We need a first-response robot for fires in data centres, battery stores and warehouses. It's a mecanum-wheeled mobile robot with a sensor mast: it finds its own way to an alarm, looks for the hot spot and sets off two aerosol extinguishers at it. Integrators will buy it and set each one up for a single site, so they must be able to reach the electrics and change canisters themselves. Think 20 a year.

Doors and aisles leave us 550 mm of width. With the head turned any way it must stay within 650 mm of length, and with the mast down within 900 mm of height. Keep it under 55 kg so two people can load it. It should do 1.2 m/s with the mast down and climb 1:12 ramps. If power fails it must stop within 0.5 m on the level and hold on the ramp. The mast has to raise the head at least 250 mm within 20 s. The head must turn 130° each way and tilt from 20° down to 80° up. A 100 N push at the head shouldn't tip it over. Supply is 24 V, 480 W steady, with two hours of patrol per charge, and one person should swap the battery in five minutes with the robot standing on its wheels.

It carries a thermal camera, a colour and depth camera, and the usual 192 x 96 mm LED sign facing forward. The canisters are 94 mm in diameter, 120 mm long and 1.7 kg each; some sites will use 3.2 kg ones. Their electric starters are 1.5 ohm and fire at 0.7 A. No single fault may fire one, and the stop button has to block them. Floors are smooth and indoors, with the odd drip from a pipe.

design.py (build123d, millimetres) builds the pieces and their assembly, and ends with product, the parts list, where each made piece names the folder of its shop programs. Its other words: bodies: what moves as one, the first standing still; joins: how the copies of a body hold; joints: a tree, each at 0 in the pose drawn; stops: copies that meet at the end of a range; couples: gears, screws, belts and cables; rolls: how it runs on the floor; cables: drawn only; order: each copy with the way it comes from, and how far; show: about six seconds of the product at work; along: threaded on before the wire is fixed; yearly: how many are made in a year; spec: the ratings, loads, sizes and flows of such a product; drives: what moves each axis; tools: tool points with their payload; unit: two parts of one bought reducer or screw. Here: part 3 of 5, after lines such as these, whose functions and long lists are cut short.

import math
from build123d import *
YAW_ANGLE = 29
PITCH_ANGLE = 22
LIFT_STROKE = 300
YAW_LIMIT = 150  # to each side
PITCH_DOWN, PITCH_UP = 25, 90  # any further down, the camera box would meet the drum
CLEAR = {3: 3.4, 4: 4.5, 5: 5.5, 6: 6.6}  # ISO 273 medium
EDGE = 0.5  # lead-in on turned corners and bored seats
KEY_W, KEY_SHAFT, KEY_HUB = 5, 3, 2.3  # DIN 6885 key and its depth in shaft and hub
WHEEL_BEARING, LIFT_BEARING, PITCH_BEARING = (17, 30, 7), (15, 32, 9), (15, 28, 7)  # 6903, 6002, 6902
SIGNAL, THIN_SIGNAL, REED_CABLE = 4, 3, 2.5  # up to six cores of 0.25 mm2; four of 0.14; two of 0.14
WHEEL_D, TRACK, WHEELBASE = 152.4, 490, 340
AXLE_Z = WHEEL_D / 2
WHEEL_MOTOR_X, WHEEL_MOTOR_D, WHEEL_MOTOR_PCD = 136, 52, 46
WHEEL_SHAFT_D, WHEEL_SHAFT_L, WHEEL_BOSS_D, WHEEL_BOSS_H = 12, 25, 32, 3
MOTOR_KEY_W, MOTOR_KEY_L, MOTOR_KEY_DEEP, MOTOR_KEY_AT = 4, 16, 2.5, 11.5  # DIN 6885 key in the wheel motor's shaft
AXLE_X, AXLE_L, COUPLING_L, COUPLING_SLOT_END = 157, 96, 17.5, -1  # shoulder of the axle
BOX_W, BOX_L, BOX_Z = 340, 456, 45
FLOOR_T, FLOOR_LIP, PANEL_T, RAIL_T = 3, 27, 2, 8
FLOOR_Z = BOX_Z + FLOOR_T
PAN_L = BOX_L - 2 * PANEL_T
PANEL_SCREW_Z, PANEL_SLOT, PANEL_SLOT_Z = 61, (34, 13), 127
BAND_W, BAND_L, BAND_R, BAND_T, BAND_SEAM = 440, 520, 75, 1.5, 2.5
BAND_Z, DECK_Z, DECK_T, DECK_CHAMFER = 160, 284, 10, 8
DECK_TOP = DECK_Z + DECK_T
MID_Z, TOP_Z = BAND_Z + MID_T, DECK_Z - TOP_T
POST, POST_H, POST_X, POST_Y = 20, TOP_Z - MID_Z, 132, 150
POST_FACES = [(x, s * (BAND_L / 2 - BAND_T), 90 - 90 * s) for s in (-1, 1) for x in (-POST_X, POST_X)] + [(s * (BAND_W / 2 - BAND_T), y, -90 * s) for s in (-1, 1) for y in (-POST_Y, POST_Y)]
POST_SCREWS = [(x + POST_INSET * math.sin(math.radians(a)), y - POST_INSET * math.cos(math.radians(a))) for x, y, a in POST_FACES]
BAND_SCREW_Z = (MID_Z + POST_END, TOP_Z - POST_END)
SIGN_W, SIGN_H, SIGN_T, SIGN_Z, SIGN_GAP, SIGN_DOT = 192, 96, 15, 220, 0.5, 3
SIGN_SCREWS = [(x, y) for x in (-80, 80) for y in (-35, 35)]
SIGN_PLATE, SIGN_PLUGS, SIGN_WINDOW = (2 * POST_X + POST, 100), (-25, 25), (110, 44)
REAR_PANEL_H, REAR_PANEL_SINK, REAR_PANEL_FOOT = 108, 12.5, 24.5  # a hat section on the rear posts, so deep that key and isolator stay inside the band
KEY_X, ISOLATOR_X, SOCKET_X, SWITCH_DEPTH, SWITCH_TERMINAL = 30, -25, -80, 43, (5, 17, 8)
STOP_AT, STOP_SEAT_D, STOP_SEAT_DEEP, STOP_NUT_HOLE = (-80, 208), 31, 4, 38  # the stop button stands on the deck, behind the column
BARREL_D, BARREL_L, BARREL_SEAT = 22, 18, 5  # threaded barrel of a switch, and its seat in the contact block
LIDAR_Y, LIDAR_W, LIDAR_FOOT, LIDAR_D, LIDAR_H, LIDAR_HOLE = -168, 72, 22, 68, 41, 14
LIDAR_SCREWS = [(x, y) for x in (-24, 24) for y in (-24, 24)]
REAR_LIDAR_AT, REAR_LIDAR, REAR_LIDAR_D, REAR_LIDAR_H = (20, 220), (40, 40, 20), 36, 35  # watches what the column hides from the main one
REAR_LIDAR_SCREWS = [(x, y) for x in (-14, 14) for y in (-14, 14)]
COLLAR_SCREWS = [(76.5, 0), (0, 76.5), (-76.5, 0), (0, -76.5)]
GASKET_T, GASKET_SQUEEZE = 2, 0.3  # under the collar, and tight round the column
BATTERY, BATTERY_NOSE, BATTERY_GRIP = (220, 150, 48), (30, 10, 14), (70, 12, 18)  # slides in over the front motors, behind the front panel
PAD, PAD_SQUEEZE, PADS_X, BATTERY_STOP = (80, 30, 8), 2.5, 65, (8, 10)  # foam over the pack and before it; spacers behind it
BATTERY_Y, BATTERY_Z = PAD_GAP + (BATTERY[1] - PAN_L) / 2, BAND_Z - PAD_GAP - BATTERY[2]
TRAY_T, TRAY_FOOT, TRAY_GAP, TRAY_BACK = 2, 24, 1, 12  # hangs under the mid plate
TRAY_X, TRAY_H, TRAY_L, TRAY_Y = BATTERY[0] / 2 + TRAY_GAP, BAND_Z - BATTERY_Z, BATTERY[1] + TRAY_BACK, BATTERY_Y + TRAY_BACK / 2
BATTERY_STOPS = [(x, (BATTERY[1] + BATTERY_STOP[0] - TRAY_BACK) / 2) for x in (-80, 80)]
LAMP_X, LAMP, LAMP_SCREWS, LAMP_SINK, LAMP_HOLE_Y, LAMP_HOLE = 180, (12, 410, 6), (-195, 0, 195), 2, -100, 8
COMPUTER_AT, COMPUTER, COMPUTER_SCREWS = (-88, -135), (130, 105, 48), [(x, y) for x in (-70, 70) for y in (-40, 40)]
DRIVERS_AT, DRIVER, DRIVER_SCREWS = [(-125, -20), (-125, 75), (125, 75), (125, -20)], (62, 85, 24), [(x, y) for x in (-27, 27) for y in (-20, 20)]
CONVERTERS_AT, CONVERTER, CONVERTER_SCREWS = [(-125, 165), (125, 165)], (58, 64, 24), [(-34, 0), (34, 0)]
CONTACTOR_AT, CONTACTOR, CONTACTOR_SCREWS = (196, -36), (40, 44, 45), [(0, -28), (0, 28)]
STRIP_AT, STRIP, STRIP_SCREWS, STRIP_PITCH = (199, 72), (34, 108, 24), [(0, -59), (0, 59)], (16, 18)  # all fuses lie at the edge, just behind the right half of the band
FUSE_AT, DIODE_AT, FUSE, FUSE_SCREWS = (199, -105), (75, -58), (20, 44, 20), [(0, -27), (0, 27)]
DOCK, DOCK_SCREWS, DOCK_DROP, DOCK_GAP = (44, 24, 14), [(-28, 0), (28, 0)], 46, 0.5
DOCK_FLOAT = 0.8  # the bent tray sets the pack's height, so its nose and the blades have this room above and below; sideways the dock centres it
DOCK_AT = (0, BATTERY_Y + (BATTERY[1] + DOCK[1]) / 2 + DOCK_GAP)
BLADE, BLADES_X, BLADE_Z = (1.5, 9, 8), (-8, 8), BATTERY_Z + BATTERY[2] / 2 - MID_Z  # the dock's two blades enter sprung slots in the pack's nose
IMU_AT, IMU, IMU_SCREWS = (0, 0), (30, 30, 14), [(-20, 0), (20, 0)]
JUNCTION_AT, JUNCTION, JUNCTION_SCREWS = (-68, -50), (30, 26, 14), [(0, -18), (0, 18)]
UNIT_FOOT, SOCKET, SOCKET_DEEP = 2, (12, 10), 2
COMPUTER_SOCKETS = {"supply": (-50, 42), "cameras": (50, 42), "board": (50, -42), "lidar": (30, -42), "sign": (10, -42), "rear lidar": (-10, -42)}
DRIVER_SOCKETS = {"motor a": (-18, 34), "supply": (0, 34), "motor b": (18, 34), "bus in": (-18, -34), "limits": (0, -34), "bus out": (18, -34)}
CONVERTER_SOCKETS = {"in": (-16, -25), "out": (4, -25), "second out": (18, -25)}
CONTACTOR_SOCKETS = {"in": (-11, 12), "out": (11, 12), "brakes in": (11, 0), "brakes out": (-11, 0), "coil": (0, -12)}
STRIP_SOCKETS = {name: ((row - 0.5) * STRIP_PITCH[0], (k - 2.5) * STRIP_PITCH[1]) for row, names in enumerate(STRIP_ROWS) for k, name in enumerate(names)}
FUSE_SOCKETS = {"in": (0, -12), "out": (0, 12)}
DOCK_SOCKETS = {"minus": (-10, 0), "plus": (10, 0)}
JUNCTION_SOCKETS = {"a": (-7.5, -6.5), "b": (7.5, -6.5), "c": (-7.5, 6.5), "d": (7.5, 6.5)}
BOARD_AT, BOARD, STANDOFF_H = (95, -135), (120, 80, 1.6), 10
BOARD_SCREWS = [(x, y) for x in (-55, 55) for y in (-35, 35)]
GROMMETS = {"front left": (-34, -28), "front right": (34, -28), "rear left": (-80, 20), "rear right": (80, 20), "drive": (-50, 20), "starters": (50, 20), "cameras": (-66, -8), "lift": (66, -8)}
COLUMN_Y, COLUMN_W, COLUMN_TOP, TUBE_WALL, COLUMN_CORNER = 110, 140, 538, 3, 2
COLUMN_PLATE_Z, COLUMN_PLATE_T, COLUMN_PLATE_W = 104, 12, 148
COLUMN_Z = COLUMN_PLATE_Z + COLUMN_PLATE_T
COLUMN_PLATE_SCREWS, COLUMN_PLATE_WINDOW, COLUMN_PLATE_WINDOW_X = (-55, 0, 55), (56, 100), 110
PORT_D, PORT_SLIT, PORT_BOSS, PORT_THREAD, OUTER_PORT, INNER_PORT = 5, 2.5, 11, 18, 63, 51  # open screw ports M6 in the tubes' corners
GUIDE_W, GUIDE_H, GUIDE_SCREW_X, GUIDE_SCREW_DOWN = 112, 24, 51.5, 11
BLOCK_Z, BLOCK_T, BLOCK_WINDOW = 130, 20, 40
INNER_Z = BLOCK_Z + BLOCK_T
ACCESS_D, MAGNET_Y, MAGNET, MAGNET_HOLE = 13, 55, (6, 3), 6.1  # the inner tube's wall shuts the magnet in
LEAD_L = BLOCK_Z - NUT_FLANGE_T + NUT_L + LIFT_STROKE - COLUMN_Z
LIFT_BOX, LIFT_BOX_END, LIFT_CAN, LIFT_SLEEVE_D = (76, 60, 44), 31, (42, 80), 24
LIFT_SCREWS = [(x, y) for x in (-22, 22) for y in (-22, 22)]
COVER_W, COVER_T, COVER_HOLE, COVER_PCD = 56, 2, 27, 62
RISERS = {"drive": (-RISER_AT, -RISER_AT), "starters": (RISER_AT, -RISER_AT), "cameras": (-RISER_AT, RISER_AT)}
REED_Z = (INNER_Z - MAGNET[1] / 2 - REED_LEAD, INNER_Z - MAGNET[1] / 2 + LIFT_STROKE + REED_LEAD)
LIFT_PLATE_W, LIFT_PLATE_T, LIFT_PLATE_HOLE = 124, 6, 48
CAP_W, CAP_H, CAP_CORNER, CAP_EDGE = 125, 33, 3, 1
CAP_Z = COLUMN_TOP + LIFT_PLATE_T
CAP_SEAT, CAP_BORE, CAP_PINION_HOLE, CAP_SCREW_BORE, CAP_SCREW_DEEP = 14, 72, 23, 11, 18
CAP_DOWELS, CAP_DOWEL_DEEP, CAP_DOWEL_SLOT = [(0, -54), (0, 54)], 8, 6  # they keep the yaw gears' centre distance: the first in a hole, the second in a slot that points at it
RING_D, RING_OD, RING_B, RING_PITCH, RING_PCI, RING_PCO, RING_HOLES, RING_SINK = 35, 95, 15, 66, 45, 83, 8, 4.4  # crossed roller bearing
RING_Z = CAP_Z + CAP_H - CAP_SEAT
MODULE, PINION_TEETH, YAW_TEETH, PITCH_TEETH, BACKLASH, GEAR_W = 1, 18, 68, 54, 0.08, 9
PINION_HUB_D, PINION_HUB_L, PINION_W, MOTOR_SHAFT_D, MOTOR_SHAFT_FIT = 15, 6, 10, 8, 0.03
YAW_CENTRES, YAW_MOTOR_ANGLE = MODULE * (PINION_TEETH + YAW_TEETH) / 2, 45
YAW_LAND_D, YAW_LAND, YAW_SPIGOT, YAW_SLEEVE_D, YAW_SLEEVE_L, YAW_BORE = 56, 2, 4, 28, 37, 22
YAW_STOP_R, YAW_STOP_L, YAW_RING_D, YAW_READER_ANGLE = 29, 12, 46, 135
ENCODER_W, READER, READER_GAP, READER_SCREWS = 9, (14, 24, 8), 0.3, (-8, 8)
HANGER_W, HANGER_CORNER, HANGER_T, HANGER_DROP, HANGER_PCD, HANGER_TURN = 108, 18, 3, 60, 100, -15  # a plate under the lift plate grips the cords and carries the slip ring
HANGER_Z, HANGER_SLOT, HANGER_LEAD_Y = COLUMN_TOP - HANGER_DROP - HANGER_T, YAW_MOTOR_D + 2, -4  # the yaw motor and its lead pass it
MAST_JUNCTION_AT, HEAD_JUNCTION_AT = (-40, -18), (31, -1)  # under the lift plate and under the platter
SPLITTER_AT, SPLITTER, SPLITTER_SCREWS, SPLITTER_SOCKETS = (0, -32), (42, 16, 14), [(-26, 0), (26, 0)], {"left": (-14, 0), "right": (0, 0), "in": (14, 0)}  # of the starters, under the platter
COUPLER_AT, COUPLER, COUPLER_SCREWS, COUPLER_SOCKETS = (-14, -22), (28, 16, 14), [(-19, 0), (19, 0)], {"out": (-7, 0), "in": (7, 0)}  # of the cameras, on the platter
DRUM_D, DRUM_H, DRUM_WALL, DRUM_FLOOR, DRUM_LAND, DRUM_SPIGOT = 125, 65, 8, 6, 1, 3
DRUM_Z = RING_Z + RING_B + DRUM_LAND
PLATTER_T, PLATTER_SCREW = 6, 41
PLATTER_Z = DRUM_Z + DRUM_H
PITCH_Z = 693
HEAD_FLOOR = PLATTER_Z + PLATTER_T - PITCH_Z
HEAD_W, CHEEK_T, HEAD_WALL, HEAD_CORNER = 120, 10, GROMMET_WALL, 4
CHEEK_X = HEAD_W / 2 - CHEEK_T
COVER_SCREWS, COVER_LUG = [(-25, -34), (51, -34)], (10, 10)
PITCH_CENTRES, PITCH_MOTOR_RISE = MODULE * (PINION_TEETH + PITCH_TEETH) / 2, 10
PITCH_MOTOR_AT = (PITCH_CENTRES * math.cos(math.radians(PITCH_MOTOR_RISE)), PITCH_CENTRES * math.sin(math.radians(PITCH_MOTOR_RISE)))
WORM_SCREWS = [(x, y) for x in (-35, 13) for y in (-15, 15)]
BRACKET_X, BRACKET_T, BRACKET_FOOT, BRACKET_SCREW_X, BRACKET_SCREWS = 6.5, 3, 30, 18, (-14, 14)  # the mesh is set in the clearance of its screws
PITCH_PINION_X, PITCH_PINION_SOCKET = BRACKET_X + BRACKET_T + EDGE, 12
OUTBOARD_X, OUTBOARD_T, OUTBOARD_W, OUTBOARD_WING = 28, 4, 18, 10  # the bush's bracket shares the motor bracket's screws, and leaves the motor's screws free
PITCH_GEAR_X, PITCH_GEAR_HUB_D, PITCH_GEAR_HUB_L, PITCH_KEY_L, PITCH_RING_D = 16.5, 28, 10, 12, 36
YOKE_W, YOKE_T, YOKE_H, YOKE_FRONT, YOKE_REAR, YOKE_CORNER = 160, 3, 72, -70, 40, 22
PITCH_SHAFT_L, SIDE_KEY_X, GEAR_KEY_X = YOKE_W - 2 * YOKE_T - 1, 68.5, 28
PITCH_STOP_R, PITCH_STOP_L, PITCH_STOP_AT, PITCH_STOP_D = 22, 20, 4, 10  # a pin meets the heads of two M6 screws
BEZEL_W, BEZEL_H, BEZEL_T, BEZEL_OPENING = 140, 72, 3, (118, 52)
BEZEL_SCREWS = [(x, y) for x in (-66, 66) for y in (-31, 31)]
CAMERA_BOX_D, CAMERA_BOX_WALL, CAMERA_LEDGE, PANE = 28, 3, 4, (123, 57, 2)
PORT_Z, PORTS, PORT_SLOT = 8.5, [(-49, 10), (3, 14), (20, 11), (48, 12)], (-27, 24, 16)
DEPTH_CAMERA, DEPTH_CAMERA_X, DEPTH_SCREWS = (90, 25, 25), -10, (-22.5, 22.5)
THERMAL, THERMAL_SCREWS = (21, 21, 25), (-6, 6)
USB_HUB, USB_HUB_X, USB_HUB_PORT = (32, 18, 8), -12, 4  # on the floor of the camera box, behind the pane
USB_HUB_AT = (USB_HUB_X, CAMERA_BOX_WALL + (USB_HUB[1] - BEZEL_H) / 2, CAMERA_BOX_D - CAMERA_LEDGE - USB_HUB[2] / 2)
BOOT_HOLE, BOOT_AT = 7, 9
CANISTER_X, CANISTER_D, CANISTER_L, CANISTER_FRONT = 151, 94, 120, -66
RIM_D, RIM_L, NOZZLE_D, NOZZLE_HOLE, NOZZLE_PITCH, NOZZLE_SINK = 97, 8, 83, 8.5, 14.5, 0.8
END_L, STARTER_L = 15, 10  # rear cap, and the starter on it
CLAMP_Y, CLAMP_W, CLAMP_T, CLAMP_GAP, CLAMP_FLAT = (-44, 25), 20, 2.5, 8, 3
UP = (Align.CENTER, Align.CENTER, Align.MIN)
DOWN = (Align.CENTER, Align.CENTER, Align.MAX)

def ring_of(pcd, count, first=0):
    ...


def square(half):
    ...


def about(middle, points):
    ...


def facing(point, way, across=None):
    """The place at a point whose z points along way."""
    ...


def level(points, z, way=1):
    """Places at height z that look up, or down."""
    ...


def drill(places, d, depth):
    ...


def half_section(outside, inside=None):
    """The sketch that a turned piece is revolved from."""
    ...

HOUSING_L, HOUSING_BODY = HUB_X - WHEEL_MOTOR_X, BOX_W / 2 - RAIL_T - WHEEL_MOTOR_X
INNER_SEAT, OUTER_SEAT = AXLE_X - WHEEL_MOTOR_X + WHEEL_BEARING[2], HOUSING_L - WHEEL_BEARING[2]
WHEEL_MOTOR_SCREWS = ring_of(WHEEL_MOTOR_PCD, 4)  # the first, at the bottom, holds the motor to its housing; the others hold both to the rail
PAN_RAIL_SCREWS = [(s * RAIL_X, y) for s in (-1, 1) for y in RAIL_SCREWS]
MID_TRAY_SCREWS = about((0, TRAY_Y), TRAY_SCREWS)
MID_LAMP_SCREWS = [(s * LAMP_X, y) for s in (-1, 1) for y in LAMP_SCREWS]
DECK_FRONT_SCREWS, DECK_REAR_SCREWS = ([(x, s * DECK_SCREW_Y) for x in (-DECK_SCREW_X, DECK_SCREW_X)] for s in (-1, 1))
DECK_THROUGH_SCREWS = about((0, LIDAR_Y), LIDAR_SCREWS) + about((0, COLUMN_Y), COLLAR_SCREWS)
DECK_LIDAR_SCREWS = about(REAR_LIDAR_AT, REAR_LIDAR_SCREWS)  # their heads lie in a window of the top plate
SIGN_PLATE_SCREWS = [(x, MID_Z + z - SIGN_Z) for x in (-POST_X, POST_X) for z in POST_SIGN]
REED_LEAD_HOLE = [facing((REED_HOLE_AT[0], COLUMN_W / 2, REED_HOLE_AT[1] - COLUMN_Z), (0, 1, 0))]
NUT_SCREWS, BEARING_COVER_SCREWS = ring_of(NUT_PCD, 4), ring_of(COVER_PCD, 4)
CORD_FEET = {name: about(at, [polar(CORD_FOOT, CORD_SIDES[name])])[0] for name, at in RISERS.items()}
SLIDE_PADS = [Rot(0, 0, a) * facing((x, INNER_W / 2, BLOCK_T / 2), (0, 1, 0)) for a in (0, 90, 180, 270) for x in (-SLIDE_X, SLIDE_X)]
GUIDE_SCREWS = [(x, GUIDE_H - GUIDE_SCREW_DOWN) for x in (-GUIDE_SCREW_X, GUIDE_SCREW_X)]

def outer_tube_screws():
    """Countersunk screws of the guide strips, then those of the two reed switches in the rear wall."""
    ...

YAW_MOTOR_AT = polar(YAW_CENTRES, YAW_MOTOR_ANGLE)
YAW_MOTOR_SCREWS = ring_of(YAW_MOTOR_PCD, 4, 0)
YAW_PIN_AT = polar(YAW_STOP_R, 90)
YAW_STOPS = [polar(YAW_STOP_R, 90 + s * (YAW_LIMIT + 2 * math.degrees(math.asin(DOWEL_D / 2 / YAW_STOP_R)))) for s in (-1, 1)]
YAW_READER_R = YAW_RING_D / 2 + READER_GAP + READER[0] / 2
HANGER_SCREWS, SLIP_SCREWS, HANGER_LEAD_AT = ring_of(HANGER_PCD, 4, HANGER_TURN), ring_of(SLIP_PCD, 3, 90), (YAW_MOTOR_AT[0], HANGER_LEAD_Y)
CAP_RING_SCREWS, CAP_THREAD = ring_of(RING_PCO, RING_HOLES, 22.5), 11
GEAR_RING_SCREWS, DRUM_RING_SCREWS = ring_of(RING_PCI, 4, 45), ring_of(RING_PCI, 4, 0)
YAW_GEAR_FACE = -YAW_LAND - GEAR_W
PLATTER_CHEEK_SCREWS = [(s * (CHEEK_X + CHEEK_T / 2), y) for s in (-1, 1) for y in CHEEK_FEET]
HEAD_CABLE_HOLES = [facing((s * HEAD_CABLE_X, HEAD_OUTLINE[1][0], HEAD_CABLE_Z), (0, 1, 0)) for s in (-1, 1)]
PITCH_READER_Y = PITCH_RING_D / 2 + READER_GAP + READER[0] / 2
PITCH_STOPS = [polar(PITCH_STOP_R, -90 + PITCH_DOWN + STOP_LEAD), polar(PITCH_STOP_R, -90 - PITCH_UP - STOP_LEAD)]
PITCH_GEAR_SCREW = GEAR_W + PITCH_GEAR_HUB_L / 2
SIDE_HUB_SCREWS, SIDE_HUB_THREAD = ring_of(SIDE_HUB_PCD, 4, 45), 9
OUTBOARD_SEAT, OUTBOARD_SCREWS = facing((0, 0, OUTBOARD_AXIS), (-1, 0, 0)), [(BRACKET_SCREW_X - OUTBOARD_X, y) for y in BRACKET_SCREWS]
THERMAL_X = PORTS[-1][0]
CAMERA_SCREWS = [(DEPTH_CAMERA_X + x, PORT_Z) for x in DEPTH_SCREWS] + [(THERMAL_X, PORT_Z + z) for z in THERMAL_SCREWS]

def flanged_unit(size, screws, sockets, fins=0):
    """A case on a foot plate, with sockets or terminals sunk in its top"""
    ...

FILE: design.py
def make_computer():
    return flanged_unit(COMPUTER, COMPUTER_SCREWS, COMPUTER_SOCKETS.values(), 19)

def make_motor_driver():
    return flanged_unit(DRIVER, DRIVER_SCREWS, DRIVER_SOCKETS.values(), 7)


def make_converter():
    return flanged_unit(CONVERTER, CONVERTER_SCREWS, CONVERTER_SOCKETS.values(), 8)


def make_contactor():
    return flanged_unit(CONTACTOR, CONTACTOR_SCREWS, CONTACTOR_SOCKETS.values())


def make_terminal_strip():
    return flanged_unit(STRIP, STRIP_SCREWS, STRIP_SOCKETS.values())


def make_fuse_holder():
    return flanged_unit(FUSE, FUSE_SCREWS, FUSE_SOCKETS.values())


def make_inertial_unit():
    return flanged_unit(IMU, IMU_SCREWS, [(0, 0)])


def make_junction_block():
    return flanged_unit(JUNCTION, JUNCTION_SCREWS, JUNCTION_SOCKETS.values())


def make_starter_splitter():
    return flanged_unit(SPLITTER, SPLITTER_SCREWS, SPLITTER_SOCKETS.values())


def make_usb_coupler():
    return flanged_unit(COUPLER, COUPLER_SCREWS, COUPLER_SOCKETS.values())


def make_usb_hub():
    """One socket in its -x end for the computer, two in the other for the cameras."""
    with BuildPart() as hub:
        Box(*USB_HUB)
        with Locations((-USB_HUB[0] / 2, 0), (USB_HUB[0] / 2, -USB_HUB_PORT), (USB_HUB[0] / 2, USB_HUB_PORT)):
            Box(2 * SOCKET_DEEP, 7, 5, mode=Mode.SUBTRACT)
    return hub.part


def make_battery():
    """A grip in its front; the contacts are sunk in the nose on its back."""
    with BuildPart() as pack:
        Box(*BATTERY, align=UP)
        fillet(pack.edges(), 4)
        with Locations((0, BATTERY[1] / 2, BATTERY[2] / 2)):
            Box(*BATTERY_NOSE, align=(Align.CENTER, Align.MIN, Align.CENTER))
        chamfer(pack.edges().group_by(Axis.Y)[-1], 2)
        with Locations((0, -BATTERY[1] / 2, BATTERY[2] / 2)):
            Box(*BATTERY_GRIP, align=(Align.CENTER, Align.MIN, Align.CENTER), mode=Mode.SUBTRACT)
        with Locations(*[(x, BATTERY[1] / 2 + BATTERY_NOSE[1], BATTERY[2] / 2) for x in BLADES_X]):
            Box(*BLADE[:2], BLADE[2] + 2 * DOCK_FLOAT, align=(Align.CENTER, Align.MAX, Align.CENTER), mode=Mode.SUBTRACT)
    return pack.part


def make_battery_dock():
    """Its terminals stand over the mid plate, and its socket for the pack hangs under it."""
    case = flanged_unit(DOCK, DOCK_SCREWS, DOCK_SOCKETS.values())
    with BuildPart() as dock:
        add(case)
        Box(*DOCK[:2], DOCK_DROP, align=DOWN)
        with Locations((0, -DOCK[1] / 2, BLADE_Z)):
            Box(BATTERY_NOSE[0] + DOCK_GAP, BATTERY_NOSE[1], BATTERY_NOSE[2] + 2 * DOCK_FLOAT, align=(Align.CENTER, Align.MIN, Align.CENTER), mode=Mode.SUBTRACT)
    return dock.part


def make_dock_contact():
    with BuildPart() as blade:
        Box(*BLADE, align=(Align.CENTER, Align.MAX, Align.CENTER))
        chamfer(blade.edges().filter_by(Axis.Z).group_by(Axis.Y)[0], EDGE)
    return blade.part


def make_lamp():
    with BuildPart() as lamp:
        Box(*LAMP, align=DOWN)
        fillet(lamp.edges().filter_by(Axis.Y).group_by(Axis.Z)[0], 3)
        drill(level([(0, y) for y in LAMP_SCREWS], 0), CLEAR[3], LAMP[2])
        drill(level([(0, y) for y in LAMP_SCREWS], -LAMP[2], -1), 6, LAMP_SINK)
    return lamp.part


def make_sign():
    """64 x 32 dots behind a grooved mask; the face lies on z = 0."""
    back = POST + BAND_T
    with BuildPart() as sign:
        Box(SIGN_W, SIGN_H, SIGN_T, align=DOWN)
        with Locations(*level(SIGN_SCREWS, 0)):
            Cylinder(4, back, align=DOWN)
        drill(level(SIGN_SCREWS, -back, -1), 3, 8)
        with Locations(*[(x, 0, -SIGN_T) for x in SIGN_PLUGS]):
            Box(24, 9, 8, align=DOWN)
        for plane, span, width in ((Plane.YZ, SIGN_W, SIGN_H), (Plane.XZ, SIGN_H, SIGN_W)):
            with BuildSketch(plane):
                with GridLocations(SIGN_DOT, 0, width // SIGN_DOT - 1, 1):
                    Polygon((-0.5, 0), (0, -0.12), (0.5, 0), align=None)
            extrude(amount=(span - 1) / 2, both=True, mode=Mode.SUBTRACT)
    return sign.part


def make_lidar_foot():
    with BuildPart() as foot:
        with BuildSketch():
            RectangleRounded(LIDAR_W, LIDAR_W, 20)
        extrude(amount=LIDAR_FOOT)
        fillet(foot.edges().group_by(Axis.Z)[-1], 1.2)
        with Locations((0, 0, LIDAR_FOOT - 3)):
            with PolarLocations(LIDAR_D / 2 + 8, 4, 45):
                Cone(9, 14, 3, align=UP, mode=Mode.SUBTRACT)  # dips at the corners
        drill(level(LIDAR_SCREWS, 0, -1), 3, 8)
    return foot.part


def make_lidar_dome():
    with BuildPart() as dome:
        with Locations((0, 0, LIDAR_FOOT)):
            Cylinder(LIDAR_D / 2, LIDAR_H - LIDAR_FOOT, align=UP)
        fillet(dome.edges().group_by(Axis.Z)[-1], 2)
        drill(level([(0, 0)], LIDAR_H), 3, 0.4)
    return dome.part


def make_rear_lidar():
    with BuildPart() as lidar:
        Box(*REAR_LIDAR, align=UP)
        fillet(lidar.edges().filter_by(Axis.Z), 5)
        Cylinder(REAR_LIDAR_D / 2, REAR_LIDAR_H, align=UP)
        fillet(lidar.edges().group_by(Axis.Z)[-1], 2)
        drill(level(REAR_LIDAR_SCREWS, 0, -1), 3, 8)
    return lidar.part


def make_switch_body():
    """The collar and threaded barrel of a 22 mm panel switch; the collar seats on z = 0"""
    with BuildPart() as body:
        Cylinder(29.5 / 2, 11, align=UP)
        fillet(body.edges().group_by(Axis.Z)[-1], 1.2)
        Cylinder(BARREL_D / 2, BARREL_L, align=DOWN)
        drill(level([(0, 0)], 11), 18.3, 6)
        drill(level([(0, 0)], 7), 20.3, 2)
    return body.part


def make_switch_contacts():
    with BuildPart() as contacts:
        with Locations((0, 0, BARREL_SEAT - BARREL_L)):
            Box(29.5, 29.5, BARREL_SEAT + 3, align=DOWN)
            Box(20, 38, SWITCH_DEPTH + BARREL_SEAT - BARREL_L, align=DOWN)
            Cylinder(BARREL_D / 2, BARREL_SEAT, align=DOWN, mode=Mode.SUBTRACT)
        with Locations((0, 0, SWITCH_TERMINAL[2] - SWITCH_DEPTH)):
            with GridLocations(2 * SWITCH_TERMINAL[0], 2 * (SWITCH_TERMINAL[1] + SOCKET_DEEP), 2, 2):
                Box(7, 2 * SOCKET_DEEP, 7, mode=Mode.SUBTRACT)
    return contacts.part


def make_panel_nut(d):
    with BuildPart() as nut:
        with Locations((0, 0, -PANEL_T)):
            Cylinder(d / 2 + 3.5, 6, align=DOWN)
            with PolarLocations(d / 2 + 3.5, 12):
                Cylinder(1.2, 6, align=DOWN, mode=Mode.SUBTRACT)
        Hole(d / 2)
    return nut.part


def make_stop_head():
    with BuildPart() as head:
        with Locations((0, 0, 20)):
            Cylinder(20, 19, align=UP)
        fillet(head.edges().group_by(Axis.Z)[-1], 9.5)
        with Locations((0, 0, 10)):
            Cylinder(9, 10, align=UP)
    return head.part


def make_switch_handle(size):
    """The key in its lock, or the isolator's grip."""
    with BuildPart() as handle:
        with Locations((0, 0, 5)):
            Cylinder(9, 7, align=UP)
            Cylinder(10, 1.9, align=UP)
        with Locations((0, 0, 12)):
            Box(*size, align=UP)
        fillet(handle.edges().filter_by(Axis.X).group_by(Axis.Z)[-1], 6)
    return handle.part


def make_charge_socket():
    with BuildPart() as socket:
        revolve(half_section([-14, (16, 0), (19, 2), (16, 8)]), Axis.Z)
        drill(level([(0, 0)], 8), 13, 1)
        drill(level([(-3.8, 0), (3.8, 0)], 8), 2.2, 9)
    return socket.part


def make_socket_cap():
    with BuildPart() as cap:
        Cylinder(10, 9, align=UP)
        fillet(cap.edges().group_by(Axis.Z)[-1], 2)
        drill(level([(0, 0)], 0, -1), 15.7, 6.5)
    return cap.part


def make_depth_camera():
    with BuildPart() as camera:
        Box(*DEPTH_CAMERA, align=UP)
        fillet(camera.edges().filter_by(Axis.Z), 6)
        drill(level([(x, 0) for x in DEPTH_SCREWS], 0, -1), 3, 5)
        for x, d in PORTS[:-1] + [(PORT_SLOT[0], PORT_SLOT[2])]:
            with Locations((x - DEPTH_CAMERA_X, 0, DEPTH_CAMERA[2])):
                Cylinder(d / 2 - 1, 1.5, align=UP)
                Cone(d / 5, d / 2 - 2, 1.5, align=UP, mode=Mode.SUBTRACT)
    return camera.part


def make_thermal_camera():
    with BuildPart() as camera:
        Box(*THERMAL, align=UP)
        fillet(camera.edges().filter_by(Axis.Z), 2)
        drill(level([(0, y) for y in THERMAL_SCREWS], 0, -1), 3, 5)
        with Locations((0, 0, THERMAL[2])):
            Cylinder(PORTS[-1][1] / 2 - 1, 1.5, align=UP)
            Cone(2.5, 4, 1.5, align=UP, mode=Mode.SUBTRACT)
    return camera.part


def make_cable_boot():
    """Its waist is squeezed in the hole, and its barb springs out behind the wall."""
    with BuildPart() as boot:
        Cylinder(6, 3, align=UP)
        Cone(5, 3, 11, align=UP)
        Cylinder(BOOT_HOLE / 2 + 0.25, CAMERA_BOX_WALL, align=DOWN)
        with Locations((0, 0, -CAMERA_BOX_WALL)):
            Cone(BOOT_HOLE / 2, BOOT_HOLE / 2 + 1, 2, align=DOWN)
        Hole(SIGNAL / 2)
    return boot.part


# ================================================================ bought: aerosol canister; its outlet end lies on z = 0, the case below
def make_canister_case():
    with BuildPart() as case:
        with Locations((0, 0, -5)):
            Cylinder(CANISTER_D / 2, CANISTER_L - 8, align=DOWN)
    return case.part


def make_canister_rim():
    """Rolled over the outlet plate."""
    with BuildPart() as rim:
        Cylinder(RIM_D / 2, RIM_L, align=DOWN)
        fillet(rim.edges().group_by(Axis.Z)[-1], 3)
        fillet(rim.edges().group_by(Axis.Z)[0], 1)
        Hole(NOZZLE_D / 2)
        drill(level([(0, 0)], -RIM_L, -1), CANISTER_D, RIM_L - 5)
    return rim.part


def make_canister_outlet():
    holes = level([(0, 0), *ring_of(2 * NOZZLE_PITCH, 6), *ring_of(4 * NOZZLE_PITCH, 6), *ring_of(2 * math.sqrt(3) * NOZZLE_PITCH, 6, 30)], -2)
    with BuildPart() as plate:
        with Locations((0, 0, -2)):
            Cylinder(NOZZLE_D / 2, 2, align=DOWN)
        drill(holes, NOZZLE_HOLE, 2)
        with Locations(*holes):
            Cone(NOZZLE_HOLE / 2, NOZZLE_HOLE / 2 + NOZZLE_SINK, NOZZLE_SINK, align=DOWN, mode=Mode.SUBTRACT)
    return plate.part


def make_canister_foil():
    with BuildPart() as foil:
        with Locations((0, 0, -4)):
            Cylinder(NOZZLE_D / 2, 1, align=DOWN)
    return foil.part


def make_canister_end():
    """The rear cap with its screw-in starter."""
    with BuildPart() as end:
        with Locations((0, 0, -CANISTER_L)):
            Cylinder(RIM_D / 2, END_L, align=UP)
        fillet(end.edges().group_by(Axis.Z)[0], 3)
        drill(level([(0, 0)], END_L - CANISTER_L), CANISTER_D, END_L - 3)
        with BuildSketch(Plane.XY.offset(-CANISTER_L)):
            RegularPolygon(9.5, 6)
        extrude(amount=-STARTER_L)
    return end.part


# ================================================================ assembly: every copy gets its place, its body and its step
PLACES, BODIES, JOINS, JOINTS, SCREWS = {}, {"base": []}, [], [], {}
STANDARDS = {"Cap": "ISO4762", "Button": "ISO7380", "Countersunk": "ISO10642", "Set": "ISO4026"}
OUT, IN, SIDEWAYS = (0, 0, 1), (0, 0, -1), (1, 0, 0)
FLIP = Rot(180, 0, 0)
WORLD = Location()
COLUMN = Pos(0, COLUMN_Y, 0)
YAW = COLUMN * Rot(0, 0, YAW_ANGLE)
HEAD = YAW * Pos(0, 0, PITCH_Z)
PITCH = HEAD * Rot(-PITCH_ANGLE, 0, 0)
ACROSS = facing((0, 0, 0), (1, 0, 0), (0, 0, 1))
CAMERAS = PITCH * facing((0, YOKE_FRONT, 0), (0, -1, 0), (1, 0, 0))
SIGN = facing((0, -BAND_L / 2, SIGN_Z), (0, -1, 0), (1, 0, 0))
SWITCHES = Rot(0, 0, 180) * SIGN * Pos(0, 0, -BAND_T - POST - REAR_PANEL_SINK)
STOP_BUTTON = Pos(*STOP_AT, DECK_TOP - STOP_SEAT_DEEP) * Rot(0, 0, 90)
YAW_MOTOR = COLUMN * Pos(*YAW_MOTOR_AT, COLUMN_TOP)
PITCH_MOTOR = HEAD * Pos(BRACKET_X, *PITCH_MOTOR_AT) * ACROSS
CORNERS = {"front left": (-1, -1), "front right": (1, -1), "rear left": (-1, 1), "rear right": (1, 1)}
WHEELS = {name: facing((0, sy * WHEELBASE / 2, AXLE_Z), (sx, 0, 0), (0, 0, -1)) for name, (sx, sy) in CORNERS.items()}
PENNY_T, DOOR_DROP = 1.5, 8
FAR = 600  # clear of everything


def point(frame, at=(0, 0, 0)):
    return [round(v, 3) + 0 for v in (frame * Pos(*at)).position]


def way(frame, along=OUT):
    return [round(v, 5) + 0 for v in (frame * Pos(*along)).position - frame.position]


def on(frame, places):
    return [frame * at for at in places]


def enter(body, name, places):
    """Lists copies of a piece on a body, and gives their names."""
    known = PLACES.setdefault(name, [])
    names = [f"{name}-{len(known) + k + 1}" for k in range(len(places))]
    known += places
    BODIES.setdefault(body, []).extend(names)
    return names


def last(name, count=1):
    """The copies of a piece that were listed last."""
    return [f"{name}-{k + 1}" for k in range(len(PLACES[name]) - count, len(PLACES[name]))]


def join(name, other, how, count=1):
    JOINS.extend([copy, *last(other), how] for copy in last(name, count))


def fit(body, name, places, along=OUT, travel=60):
    """The steps that bring copies in, each along an axis of its own."""
    ways = {}
    for copy, at in zip(enter(body, name, places), places):
        ways.setdefault(tuple(way(at, along)), []).append(copy)
    return [{"put": copies, "from": list(direction), "travel": travel} for direction, copies in ways.items()]


def screw(body, head, d, length, places):
    """A screw that has no lock nut goes in with medium threadlocker."""
    name = f"{head} screw M{d}x{length}"
    SCREWS[name] = {"bought": f"{STANDARDS[head]} M{d}x{length}", "finish": "stainless steel"}
    return fit(body, name, places, OUT, length + 10)


def unit(parts, frame, along=OUT, travel=60):
    """The parts of one bought unit, each (body, name, place in the frame), go in as one."""
    return [{"put": [copy for body, name, at in parts for copy in enter(body, name, [frame * at])], "from": way(frame, along), "travel": travel}]


def group(name, steps, frame=WORLD, along=OUT, travel=FAR):
    return [{"group": name, "steps": steps}, {"put": ["@" + name], "from": way(frame, along), "travel": travel}]


def bearing(name, fixed, turning, frame, along=OUT):
    return unit([(fixed, name + " outer ring", WORLD), (turning, name + " inner ring", WORLD)], frame, along, 100)


def key(body, shaft, z, d, length, width=KEY_W, depth=KEY_SHAFT):
    return fit(body, f"Key {width}x{length}", [shaft * facing((d / 2 - depth, 0, z), (1, 0, 0), (0, 0, 1))], OUT, 20)


def set_screw(body, d, length, hub, z, tip):
    """A set screw on the +x side of a hub, its tip at that radius."""
    return screw(body, "Set", d, length, [hub * facing((tip + length, 0, z), (1, 0, 0))])


def hinge(name, parent, frame, along=OUT, **more):
    JOINTS.append({"name": name, "type": "hinge", "on": parent, "moves": name, "at": point(frame), "axis": way(frame, along), **more})


def pinion_turn(toward, gear_turn, teeth):
    """The turn at which a pinion, standing at that angle from the gear's axis, meshes."""
    return Rot(0, 0, toward + 180 + 180 / PINION_TEETH + (toward - gear_turn) * teeth / PINION_TEETH)


def pinion(body, name, frame, shaft):
    """Its set screw bears on the shaft's flat, and retaining compound fills the fit."""
    steps = fit(body, name, [frame]) + set_screw(body, 3, 4, frame, PINION_HUB_L / 2, MOTOR_SHAFT_D / 2 - 1)
    join(name, shaft, "glue")
    return steps


def with_inserts(body, name, frame, places):
    """The knurled inserts are melted into plastics"""
    steps = fit(body, name, [frame]) + fit(body, "Insert", on(frame, places))
    join("Insert", name, "press", len(places))
    return steps


def electric(body, name, frame, screws):
    return fit(body, name, [frame], OUT, 120) + screw(body, "Button", 3, 6, on(frame, level(screws, UNIT_FOOT)))


def reader(body, frame):
    return fit(body, "Encoder reader", [frame]) + screw(body, "Cap", 3, 12, on(frame, level([(0, y) for y in READER_SCREWS], READER[2])))


def wheel_drive(corner):
    """Housing, bearings, axle and motor of one wheel: built aside, and lifted into the rail's slot."""
    wheel, frame = corner + " wheel", WHEELS[corner]
    motor, axle = frame * Pos(0, 0, WHEEL_MOTOR_X), frame * Pos(0, 0, AXLE_X)
    socket_back = Rot(0, 0, 90 * CORNERS[corner][0])
    hinge(wheel, "base", frame * Pos(0, 0, TRACK / 2), (0, 0, CORNERS[corner][0]))
    steps = fit("base", "Axle housing", [motor])
    steps += bearing("Wheel bearing", "base", wheel, axle, IN)
    join("Wheel bearing outer ring", "Axle housing", "press")
    steps += fit(wheel, "Axle", [axle], IN, 140)
    steps += fit(wheel, "Bearing spacer", [motor * Pos(0, 0, INNER_SEAT)], OUT, 100)
    steps += bearing("Wheel bearing", "base", wheel, motor * Pos(0, 0, OUTER_SEAT))
    join("Wheel bearing outer ring", "Axle housing", "press")
    keyed = unit([*[("base", "Wheel " + part, socket_back) for part in ("gearbox", "motor", "brake")], (wheel, "Wheel motor shaft", WORLD)], motor, IN)
    keyed += key(wheel, motor, MOTOR_KEY_AT, WHEEL_SHAFT_D, MOTOR_KEY_L, MOTOR_KEY_W, MOTOR_KEY_DEEP)
    join("Key 4x16", "Wheel motor shaft", "glue")  # the slot over it is open, so retaining compound keeps it in
    steps += group(corner + " motor", keyed, motor, IN, 60)
    steps += screw("base", "Cap", 4, 35, on(motor, level(WHEEL_MOTOR_SCREWS[:1], HOUSING_BODY)))
    return group(corner + " drive", steps, WORLD, IN, 70) + screw("base", "Countersunk", 4, 40, on(frame, level(WHEEL_MOTOR_SCREWS[1:], BOX_W / 2)))


def chassis():
    """The rails go on the column's plate; the five drives of the base then go in, and come out, from below."""
    plate, steps = COLUMN * Pos(0, 0, COLUMN_PLATE_Z), []
    for side, s in (("left", -1), ("right", 1)):
        steps += fit("base", "Side rail " + side, [facing((s * (BOX_W / 2 - RAIL_T), 0, FLOOR_Z), (s, 0, 0), (0, s, 0))])
        steps += screw("base", "Countersunk", 5, 20, [plate * facing((s * BOX_W / 2, y, COLUMN_PLATE_T / 2), (s, 0, 0)) for y in COLUMN_PLATE_SCREWS])
    steps += unit([("base", "Lift gearbox", WORLD), ("base", "Lift motor", WORLD), ("lead screw", "Lift output", WORLD)], plate, IN)
    steps += screw("base", "Cap", 5, 55, on(plate, level(LIFT_SCREWS, -LIFT_BOX[2], -1)))
    return steps + [step for corner in CORNERS for step in wheel_drive(corner)]


def floor():
    steps = fit("base", "Floor pan", [Pos(0, 0, BOX_Z)])
    steps += fit("base", "Clinch nut", [facing((0, s * (PAN_L / 2 - FLOOR_T), PANEL_SCREW_Z), (0, -s, 0)) for s in (-1, 1)])
    join("Clinch nut", "Floor pan", "press", 2)  # clinched
    return group("floor", steps, WORLD, IN, 100) + screw("base", "Button", 4, 12, level(PAN_RAIL_SCREWS, BOX_Z, -1))


def cord_bushes(body, places):
    """One in each of these places, for the drive cord and the two screened ones."""
    return fit(body, "Cable bush", places[:1], OUT, 20) + fit(body, "Small cable bush", places[1:], OUT, 20)


def column():
    plate, top, block = (COLUMN * Pos(0, 0, z) for z in (COLUMN_PLATE_Z, COLUMN_Z, BLOCK_Z))
    JOINTS.append({"name": "lift", "type": "slide", "on": "base", "moves": "lift", "at": point(block), "axis": way(block), "range": [0, LIFT_STROKE]})
    hinge("lead screw", "base", top)
    spindle = unit([("lead screw", "Lead screw", top), ("lift", "Lead nut", block)], WORLD)
    spindle += fit("lead screw", "Thrust collar", [top], IN) + fit("base", "Bearing cover", [top], IN)
    spindle += bearing("Lift bearing", "base", "lead screw", top * Pos(0, 0, -LIFT_BEARING[2]), IN)
    spindle += fit("lead screw", "Circlip", [top * Pos(0, 0, -LIFT_BEARING[2] - 1)], IN)
    steps = fit("base", "Column plate", [plate])
    steps += group("spindle", spindle, travel=80)
    steps += screw("base", "Button", 4, 10, on(top, level(BEARING_COVER_SCREWS, COVER_T)))
    steps += fit("base", "Cable tube", on(plate, level(RISERS.values(), 0)))
    join("Cable tube", "Column plate", "glue", 3)
    steps += cord_bushes("base", on(plate, level(CORD_FEET.values(), 0, -1)))
    join("Cable bush", "Column plate", "press")
    join("Small cable bush", "Column plate", "press", 2)
    steps += group("slide block", fit("lift", "Slide block", [block]) + fit("lift", "Slide pad", on(block, SLIDE_PADS), OUT, 20), travel=350)
    join("Slide pad", "Slide block", "press", 8)
    steps += fit("lift", "Magnet", [block * Pos(0, MAGNET_Y, BLOCK_T - MAGNET[1])])
    steps += screw("lift", "Cap", 5, 30, on(block, level(NUT_SCREWS, BLOCK_T)))
    steps += fit("lead screw", "Stop washer", [top * Pos(0, 0, LEAD_L)])
    steps += screw("lead screw", "Cap", 6, 16, [top * Pos(0, 0, LEAD_L + PENNY_T)])
    steps += fit("lift", "Inner tube", [COLUMN * Pos(0, 0, INNER_Z)], OUT, 350)
    steps += screw("lift", "Cap", 6, 35, on(block, level(square(INNER_PORT), 0, -1)))
    steps[-1]["travel"] = 80
    guides, reeds = outer_tube_screws()
    wall = COLUMN_W / 2 - TUBE_WALL
    tube = fit("base", "Outer tube", [top])
    tube += [{"put": enter("base", "Reed switch", [COLUMN * facing((0, wall, z), (0, -1, 0), (1, 0, 0))]), "from": [0, 0, s], "travel": 150} for z, s in zip(REED_Z, (-1, 1))]
    tube += screw("base", "Countersunk", 3, 8, on(top, reeds))
    steps += group("outer tube", tube, travel=450)
    steps += screw("base", "Countersunk", 6, 25, on(plate, level(square(OUTER_PORT), 0, -1)))
    for turn in (0, 90, 180, 270):
        strip = COLUMN * Rot(0, 0, turn) * facing((0, wall, COLUMN_TOP - GUIDE_H), (0, -1, 0), (1, 0, 0))
        steps += group(f"guide strip at {turn}", with_inserts("base", "Guide strip", strip, level(GUIDE_SCREWS, 0, -1)), travel=60)
    return steps + screw("base", "Countersunk", 3, 8, on(top, guides))


def mid_plate():
    """The battery's tray is hung under it first."""
    tray = Pos(0, TRAY_Y, BAND_Z) * Rot(0, 180, 0)
    stops = fit("base", "Battery tray", [tray]) + fit("base", "Battery stop", on(tray, level(BATTERY_STOPS, TRAY_H, -1)))
    stops += screw("base", "Button", 4, 10, on(tray, level(BATTERY_STOPS, TRAY_H + TRAY_T)))
    steps = fit("base", "Mid plate", [Pos(0, 0, BAND_Z)]) + fit("base", "Battery pad", [Pos(0, TRAY_Y, BAND_Z)], IN)
    join("Battery pad", "Mid plate", "glue")
    steps += group("battery tray", stops, WORLD, IN, 60)
    steps += screw("base", "Button", 4, 12, level(MID_TRAY_SCREWS, MID_Z)) + fit("base", "Lock nut M4", level(MID_TRAY_SCREWS, BAND_Z - TRAY_T, -1), OUT, 20)
    return group("mid plate", steps, travel=450) + screw("base", "Button", 4, 12, level(PAN_RAIL_SCREWS, MID_Z))


def electrics():
    steps = fit("base", "Grommet", level(GROMMETS.values(), MID_Z)) + fit("base", "Small grommet", on(COLUMN * Pos(0, 0, COLUMN_Z), REED_LEAD_HOLE))
    for name, places, screws in (("Computer", [COMPUTER_AT], COMPUTER_SCREWS), ("Wheel driver", DRIVERS_AT[::3], DRIVER_SCREWS), ("Motor driver", DRIVERS_AT[1:3], DRIVER_SCREWS),
                                 ("Converter 12 V", CONVERTERS_AT[:1], CONVERTER_SCREWS), ("Converter 5 V", CONVERTERS_AT[1:], CONVERTER_SCREWS), ("Contactor", [CONTACTOR_AT], CONTACTOR_SCREWS),
                                 ("Terminal strip", [STRIP_AT], STRIP_SCREWS), ("Fuse holder", [FUSE_AT], FUSE_SCREWS), ("Charge diode", [DIODE_AT], FUSE_SCREWS),
                                 ("Inertial unit", [IMU_AT], IMU_SCREWS), ("Junction block", [JUNCTION_AT], JUNCTION_SCREWS)):
        for at in level(places, MID_Z):
            steps += electric("base", name, at, screws)
    blades = [("base", "Dock contact", Pos(x, BATTERY_NOSE[1] - DOCK[1] / 2, BLADE_Z)) for x in BLADES_X]
    steps += unit([("base", "Battery dock", WORLD), *blades], Pos(*DOCK_AT, MID_Z), OUT, 120) + screw("base", "Button", 3, 6, level(about(DOCK_AT, DOCK_SCREWS), MID_Z + UNIT_FOOT))
    steps += fit("base", "Standoff", level(about(BOARD_AT, BOARD_SCREWS), MID_Z))
    steps += fit("base", "Control board", level([BOARD_AT], MID_Z + STANDOFF_H))
    steps += screw("base", "Button", 3, 6, level(about(BOARD_AT, BOARD_SCREWS), MID_Z + STANDOFF_H + BOARD[2]))
    steps += fit("base", "Lamp", level([(-LAMP_X, 0), (LAMP_X, 0)], BAND_Z), IN, 20)
    return steps + screw("base", "Button", 3, 8, level(MID_LAMP_SCREWS, BAND_Z - LAMP[2] + LAMP_SINK, -1))


def battery():
    """It slides in and out of the standing robot. The front panel is its door: one screw out, and the panel drops off its two tabs."""
    front, rear = (Rot(0, 0, turn) * facing((0, -PAN_L / 2, BOX_Z), (0, -1, 0), (1, 0, 0)) for turn in (0, 180))
    steps = fit("base", "Battery", [Pos(0, BATTERY_Y, BATTERY_Z)], (0, -1, 0), 220)
    door = fit("base", "End panel", [front]) + fit("base", "Battery pad", on(front, level([(s * PADS_X, BATTERY_Z + BATTERY[2] / 2 - BOX_Z) for s in (-1, 1)], 0)), IN)
    join("Battery pad", "End panel", "glue", 2)
    steps += [{"group": "battery door", "steps": door}, {"put": ["@battery door"], "path": [[0, 0, -DOOR_DROP], [0, -60, 0]]}]
    steps += [{"put": enter("base", "End panel", [rear]), "path": [[0, 0, -DOOR_DROP], [0, 60, 0]]}]
    return steps + screw("base", "Button", 5, 10, [panel * Pos(0, PANEL_SCREW_Z - BOX_Z, PANEL_T) for panel in (front, rear)])


def deck():
    steps = fit("base", "Top plate", [Pos(0, 0, TOP_Z)])
    steps += fit("base", "Post", [Pos(x, y, MID_Z) * Rot(0, 0, a) for x, y, a in POST_FACES], IN)
    steps += screw("base", "Countersunk", 4, 12, level(POST_SCREWS, DECK_Z))
    steps += group("deck board", fit("base", "Deck", [Pos(0, 0, DECK_Z)]) + fit("base", "Insert", level(DECK_FRONT_SCREWS, DECK_Z, -1)), travel=40)
    join("Insert", "Deck", "press", 2)
    steps += screw("base", "Countersunk", 3, 16, level(DECK_REAR_SCREWS, DECK_TOP))
    steps += screw("base", "Button", 3, 8, level(DECK_FRONT_SCREWS, TOP_Z, -1))
    steps += fit("base", "Collar gasket", [COLUMN * Pos(0, 0, DECK_TOP)])
    steps += group("collar", with_inserts("base", "Collar", COLUMN * Pos(0, 0, DECK_TOP + GASKET_T - GASKET_SQUEEZE), level(COLLAR_SCREWS, 0, -1)), travel=40)
    steps += unit([("base", "Lidar foot", WORLD), ("base", "Lidar dome", WORLD)], Pos(0, LIDAR_Y, DECK_TOP))
    steps += screw("base", "Cap", 3, 20, level(DECK_THROUGH_SCREWS, TOP_Z, -1))
    steps += fit("base", "Rear lidar", [Pos(*REAR_LIDAR_AT, DECK_TOP)])
    steps += screw("base", "Button", 3, 16, level(DECK_LIDAR_SCREWS, DECK_Z, -1))
    plate = SIGN * Pos(0, 0, -BAND_T - POST - PANEL_T)
    steps += fit("base", "Sign plate", [plate], IN)
    steps += screw("base", "Button", 4, 8, on(plate, level(SIGN_PLATE_SCREWS, 0, -1)))
    steps += fit("base", "Sign", [SIGN])
    steps += screw("base", "Button", 3, 8, on(plate, level(SIGN_SCREWS, 0, -1)))
    steps += switch_panel() + switch("Stop", "Stop head", STOP_BUTTON, DECK_T - STOP_SEAT_DEEP)
    return group("deck", steps, travel=400) + screw("base", "Button", 4, 12, level(POST_SCREWS, BAND_Z, -1))


def band():
    steps = []
    for turn in (0, 180):
        steps += fit("base", "Band half", [Pos(0, 0, BAND_Z) * Rot(0, 0, turn)], SIDEWAYS, 250)
    ends = [facing((x, s * BAND_L / 2, z), (0, s, 0)) for s in (-1, 1) for x in (-POST_X, POST_X) for z in BAND_SCREW_Z]
    return steps + screw("base", "Button", 4, 8, ends + [facing((s * BAND_W / 2, y, BAND_SCREW_Z[0]), (s, 0, 0)) for s in (-1, 1) for y in (-POST_Y, POST_Y)])

def switch(name, handle, at, wall):
    steps = unit([("base", name + " body", WORLD), ("base", handle, WORLD)], at)
    return steps + fit("base", name + " nut", [at * Pos(0, 0, PANEL_T - wall)], IN) + fit("base", name + " contacts", [at], IN)


def switch_panel():
    """It stays on its posts when the band comes off."""
    socket = SWITCHES * Pos(SOCKET_X, 0)
    panel = fit("base", "Rear panel", [SWITCHES]) + switch("Key switch", "Key", SWITCHES * Pos(KEY_X, 0), PANEL_T) + switch("Isolator", "Isolator grip", SWITCHES * Pos(ISOLATOR_X, 0), PANEL_T)
    panel += fit("base", "Charge socket", [socket]) + fit("base", "Socket nut", [socket], IN) + fit("base", "Socket cap", [socket * Pos(0, 0, 2)])
    join("Socket cap", "Charge socket", "press")
    return group("rear panel", panel, SWITCHES, IN, 80) + screw("base", "Button", 4, 8, on(SWITCHES, level(SIGN_PLATE_SCREWS, REAR_PANEL_SINK - PANEL_T, -1)))


def cord_hanger():
    """It takes the pull of the three coiled cords off their plugs, and carries the slip ring on the yaw axis."""
    hanger = COLUMN * Pos(0, 0, HANGER_Z)
    parts = fit("lift", "Cord hanger", [hanger]) + unit([("lift", "Slip ring", WORLD), ("yaw", "Slip ring rotor", WORLD)], hanger * Pos(0, 0, HANGER_T))
    parts += screw("lift", "Button", 3, 8, on(hanger, level(SLIP_SCREWS, 0, -1))) + fit("lift", "Small grommet", on(hanger, level([HANGER_LEAD_AT], HANGER_T)))
    parts += cord_bushes("lift", on(hanger, level(RISERS.values(), HANGER_T)))
    join("Cable bush", "Cord hanger", "press")
    join("Small cable bush", "Cord hanger", "press", 2)
    steps = fit("lift", "Long standoff", on(hanger, level(HANGER_SCREWS, HANGER_T)), IN) + screw("lift", "Countersunk", 4, 12, on(COLUMN, level(HANGER_SCREWS, CAP_Z)))
    return steps + group("cord hanger", parts, WORLD, IN, 120) + screw("lift", "Button", 4, 10, on(hanger, level(HANGER_SCREWS, 0, -1)))


def yaw_stage():
    plate, cap, ring = (COLUMN * Pos(0, 0, z) for z in (COLUMN_TOP, CAP_Z, RING_Z))
    gear, drum, mesh = YAW * Pos(0, 0, RING_Z), YAW * Pos(0, 0, DRUM_Z), pinion_turn(YAW_MOTOR_ANGLE, YAW_ANGLE, YAW_TEETH)
    hinge("yaw", "lift", ring, range=[-YAW_LIMIT - YAW_ANGLE, YAW_LIMIT - YAW_ANGLE])
    hinge("yaw pinion", "lift", YAW_MOTOR)
    drive = fit("lift", "Lift plate", [plate])
    drive += fit("lift", "Dowel 4x12", on(plate, level(YAW_STOPS + CAP_DOWELS, 0)))
    join("Dowel 4x12", "Lift plate", "press", 4)
    drive += unit([("lift", "Yaw gearbox", Rot(0, 0, -90)), ("lift", "Yaw motor", Rot(0, 0, -90)), ("yaw pinion", "Yaw motor shaft", mesh)], YAW_MOTOR, IN)
    drive += screw("lift", "Countersunk", 3, 12, on(YAW_MOTOR, level(YAW_MOTOR_SCREWS, LIFT_PLATE_T)))
    drive += pinion("yaw pinion", "Pinion", YAW_MOTOR * Pos(0, 0, LIFT_PLATE_T + 1) * mesh, "Yaw motor shaft")
    drive += reader("lift", plate * Rot(0, 0, YAW_READER_ANGLE) * Pos(YAW_READER_R, 0) * FLIP)
    drive += electric("lift", "Junction block", plate * Pos(*MAST_JUNCTION_AT) * FLIP, JUNCTION_SCREWS) + cord_hanger()
    head = fit("lift", "Cap", [cap])
    head += unit([("lift", "Yaw bearing outer ring", ring), ("yaw", "Yaw bearing inner ring", gear)], WORLD)
    head += screw("lift", "Cap", 4, 20, on(ring, level(CAP_RING_SCREWS, RING_B - RING_SINK)))
    wheel = fit("yaw", "Yaw gear", [gear]) + fit("yaw", "Dowel 4x12", [gear * Pos(*YAW_PIN_AT, YAW_GEAR_FACE - 5)], IN)
    join("Dowel 4x12", "Yaw gear", "press")
    wheel += fit("yaw", "Rotor sleeve", [gear * Pos(0, 0, -YAW_SLEEVE_L)], IN)  # turns the slip ring's rotor, and yields to its run-out
    join("Rotor sleeve", "Yaw gear", "glue")
    join("Rotor sleeve", "Slip ring rotor", "press")
    head += group("yaw gear", wheel, WORLD, IN, 60)
    head += screw("yaw", "Cap", 4, 20, on(gear, level(GEAR_RING_SCREWS, YAW_GEAR_FACE, -1)))
    encoder = gear * Pos(0, 0, 2 - YAW_SLEEVE_L)
    head += fit("yaw", "Yaw encoder ring", [encoder], IN) + set_screw("yaw", 3, 5, encoder, ENCODER_W / 2, YAW_SLEEVE_D / 2)
    steps = group("yaw drive", drive, travel=150) + group("cap", head, travel=60)
    steps += screw("lift", "Cap", 6, 35, on(cap, level(square(INNER_PORT), CAP_H - CAP_SCREW_DEEP)))
    steps += fit("yaw", "Drum", [drum])
    return steps + screw("yaw", "Cap", 4, 16, on(drum, level(DRUM_RING_SCREWS, DRUM_FLOOR)))


def pitch_shaft():
    """The shaft with its gear and encoder, between the two cheeks."""
    shaft = PITCH * ACROSS
    gear, encoder = shaft * Pos(0, 0, PITCH_GEAR_X), shaft * Pos(0, 0, EDGE - CHEEK_X)
    key_top = PITCH_BEARING[0] / 2 - KEY_SHAFT + KEY_W
    steps = fit("pitch", "Pitch shaft", [shaft]) + key("pitch", shaft, GEAR_KEY_X, PITCH_BEARING[0], PITCH_KEY_L)
    steps += fit("pitch", "Pitch gear", [gear], OUT, 80) + set_screw("pitch", 4, 5, gear, PITCH_GEAR_SCREW, key_top)
    steps += fit("pitch", "Pitch encoder ring", [encoder], IN) + set_screw("pitch", 3, 5, encoder, ENCODER_W / 2, PITCH_BEARING[0] / 2)
    for name, s in (("Cheek left", -1), ("Cheek right", 1)):
        frame = HEAD * facing((s * CHEEK_X, 0, 0), (s, 0, 0), (0, s, 0))
        side = fit("yaw", name, [frame]) + bearing("Pitch bearing", "yaw", "pitch", frame * Pos(0, 0, CHEEK_T - PITCH_BEARING[2]))
        join("Pitch bearing outer ring", name, "press")
        side += screw("yaw", "Cap", 6, 8, on(frame, level(PITCH_STOPS, CHEEK_T))) if s > 0 else reader("yaw", frame * Pos(-PITCH_READER_Y, 0) * FLIP)
        steps += group(name.lower(), side, frame, OUT, 60)
        hub = PITCH * facing((s * HEAD_W / 2, 0, 0), (s, 0, 0), (0, 0, 1))
        steps += key("pitch", shaft, s * SIDE_KEY_X, PITCH_BEARING[0], PITCH_KEY_L)
        steps += fit("pitch", "Pitch hub", [hub]) + set_screw("pitch", 4, 5, hub, SIDE_KEY_X - HEAD_W / 2, key_top)
    steps += fit("pitch", "Dowel 4x20", [hub * facing((-PITCH_BEARING[0] / 2 - EDGE, 0, PITCH_STOP_AT), (-1, 0, 0))])
    join("Dowel 4x20", "Pitch hub", "press")
    out_of_mesh = way(HEAD, (0, -4 * MODULE, 0))
    return [{"group": "pitch shaft", "steps": steps}, {"put": ["@pitch shaft"], "path": [out_of_mesh, [0, 0, 100]]}]


def pitch_stage():
    platter, bracket = YAW * Pos(0, 0, PLATTER_Z), HEAD * Pos(BRACKET_X, PITCH_MOTOR_AT[0], HEAD_FLOOR)
    mesh = pinion_turn(PITCH_MOTOR_RISE - 90, -PITCH_ANGLE, PITCH_TEETH)
    hinge("pitch", "yaw", HEAD, (-1, 0, 0), range=[-PITCH_DOWN - PITCH_ANGLE, PITCH_UP - PITCH_ANGLE])
    hinge("pitch pinion", "yaw", PITCH_MOTOR, IN)
    drive = fit("yaw", "Motor bracket", [bracket])
    drive += unit([("yaw", "Pitch gearbox", WORLD), ("yaw", "Pitch motor", WORLD), ("pitch pinion", "Pitch motor shaft", mesh)], PITCH_MOTOR, IN)
    drive += screw("yaw", "Button", 4, 8, on(PITCH_MOTOR, level(WORM_SCREWS, BRACKET_T)))
    drive += pinion("pitch pinion", "Pitch pinion", PITCH_MOTOR * Pos(0, 0, PITCH_PINION_X - BRACKET_X) * mesh, "Pitch motor shaft")
    stage = fit("yaw", "Platter", [platter]) + electric("yaw", "Junction block", platter * Pos(*HEAD_JUNCTION_AT) * FLIP, JUNCTION_SCREWS)
    stage += electric("yaw", "Starter splitter", platter * Pos(*SPLITTER_AT) * FLIP, SPLITTER_SCREWS)
    stage += electric("yaw", "USB coupler", platter * Pos(*COUPLER_AT, PLATTER_T), COUPLER_SCREWS)
    stage += group("pitch drive", drive, travel=80)
    outboard = bracket * Pos(OUTBOARD_X - BRACKET_X, 0, BRACKET_T)
    bushed = fit("yaw", "Pinion bracket", [outboard]) + fit("yaw", "Pinion bush", [outboard * OUTBOARD_SEAT], OUT, 15)
    join("Pinion bush", "Pinion bracket", "press")
    stage += group("pinion bracket", bushed, HEAD, SIDEWAYS, 40)  # the motor's screws are tightened last, so that its shaft lines up with the bush
    stage += screw("yaw", "Button", 4, 12, on(outboard, level(OUTBOARD_SCREWS, OUTBOARD_T)))
    stage += pitch_shaft()
    stage += screw("yaw", "Countersunk", 4, 16, on(platter, level(PLATTER_CHEEK_SCREWS, 0, -1)))
    steps = group("pitch stage", stage, travel=80) + screw("yaw", "Countersunk", 3, 12, on(platter, level(square(PLATTER_SCREW), PLATTER_T)))
    cover = with_inserts("yaw", "Head cover", HEAD, [facing((s * CHEEK_X, y, z), (s, 0, 0)) for s in (-1, 1) for y, z in COVER_SCREWS])
    cover += fit("yaw", "Medium grommet", on(HEAD, HEAD_CABLE_HOLES))
    steps += group("head cover", cover, travel=100)
    return steps + screw("yaw", "Button", 3, 16, [HEAD * facing((s * HEAD_W / 2, y, z), (s, 0, 0)) for s in (-1, 1) for y, z in COVER_SCREWS])


def yoke():
    steps = fit("pitch", "Yoke", [PITCH])
    steps += fit("pitch", "Clinch nut", [PITCH * facing((s * (YOKE_W / 2 - YOKE_T), y, 0), (-s, 0, 0)) for s in (-1, 1) for y in CLAMP_Y])
    join("Clinch nut", "Yoke", "press", 4)  # clinched, of the hardened kind for stainless sheet
    steps += fit("pitch", "Depth camera", [CAMERAS * Pos(DEPTH_CAMERA_X, PORT_Z)]) + fit("pitch", "Thermal camera", [CAMERAS * Pos(THERMAL_X, PORT_Z)])
    steps += screw("pitch", "Button", 3, 6, on(CAMERAS, level(CAMERA_SCREWS, -YOKE_T, -1)))
    box = fit("pitch", "Camera box", [CAMERAS]) + fit("pitch", "Cable boot", [CAMERAS * facing((-BEZEL_W / 2, PORT_Z, BOOT_AT), (-1, 0, 0))])
    box += fit("pitch", "USB hub", [CAMERAS * Pos(*USB_HUB_AT)], IN)
    join("USB hub", "Camera box", "glue")
    steps += group("camera box", box, CAMERAS, OUT, 60)  # the three leads are plugged into the hub through its open front
    steps += fit("pitch", "Pane", [CAMERAS * Pos(0, 0, CAMERA_BOX_D - PANE[2])]) + fit("pitch", "Bezel", [CAMERAS * Pos(0, 0, CAMERA_BOX_D)])
    steps += screw("pitch", "Button", 3, 35, on(CAMERAS, level(BEZEL_SCREWS, CAMERA_BOX_D + BEZEL_T)))
    hubs = [PITCH * facing((s * YOKE_W / 2, y, z), (s, 0, 0)) for s in (-1, 1) for y, z in SIDE_HUB_SCREWS]
    return group("yoke", steps, PITCH, OUT, 120) + screw("pitch", "Button", 4, 10, hubs)


def canister_frame(side):
    return PITCH * facing((side * CANISTER_X, CANISTER_FRONT, 0), (0, -1, 0), (1, 0, 0))
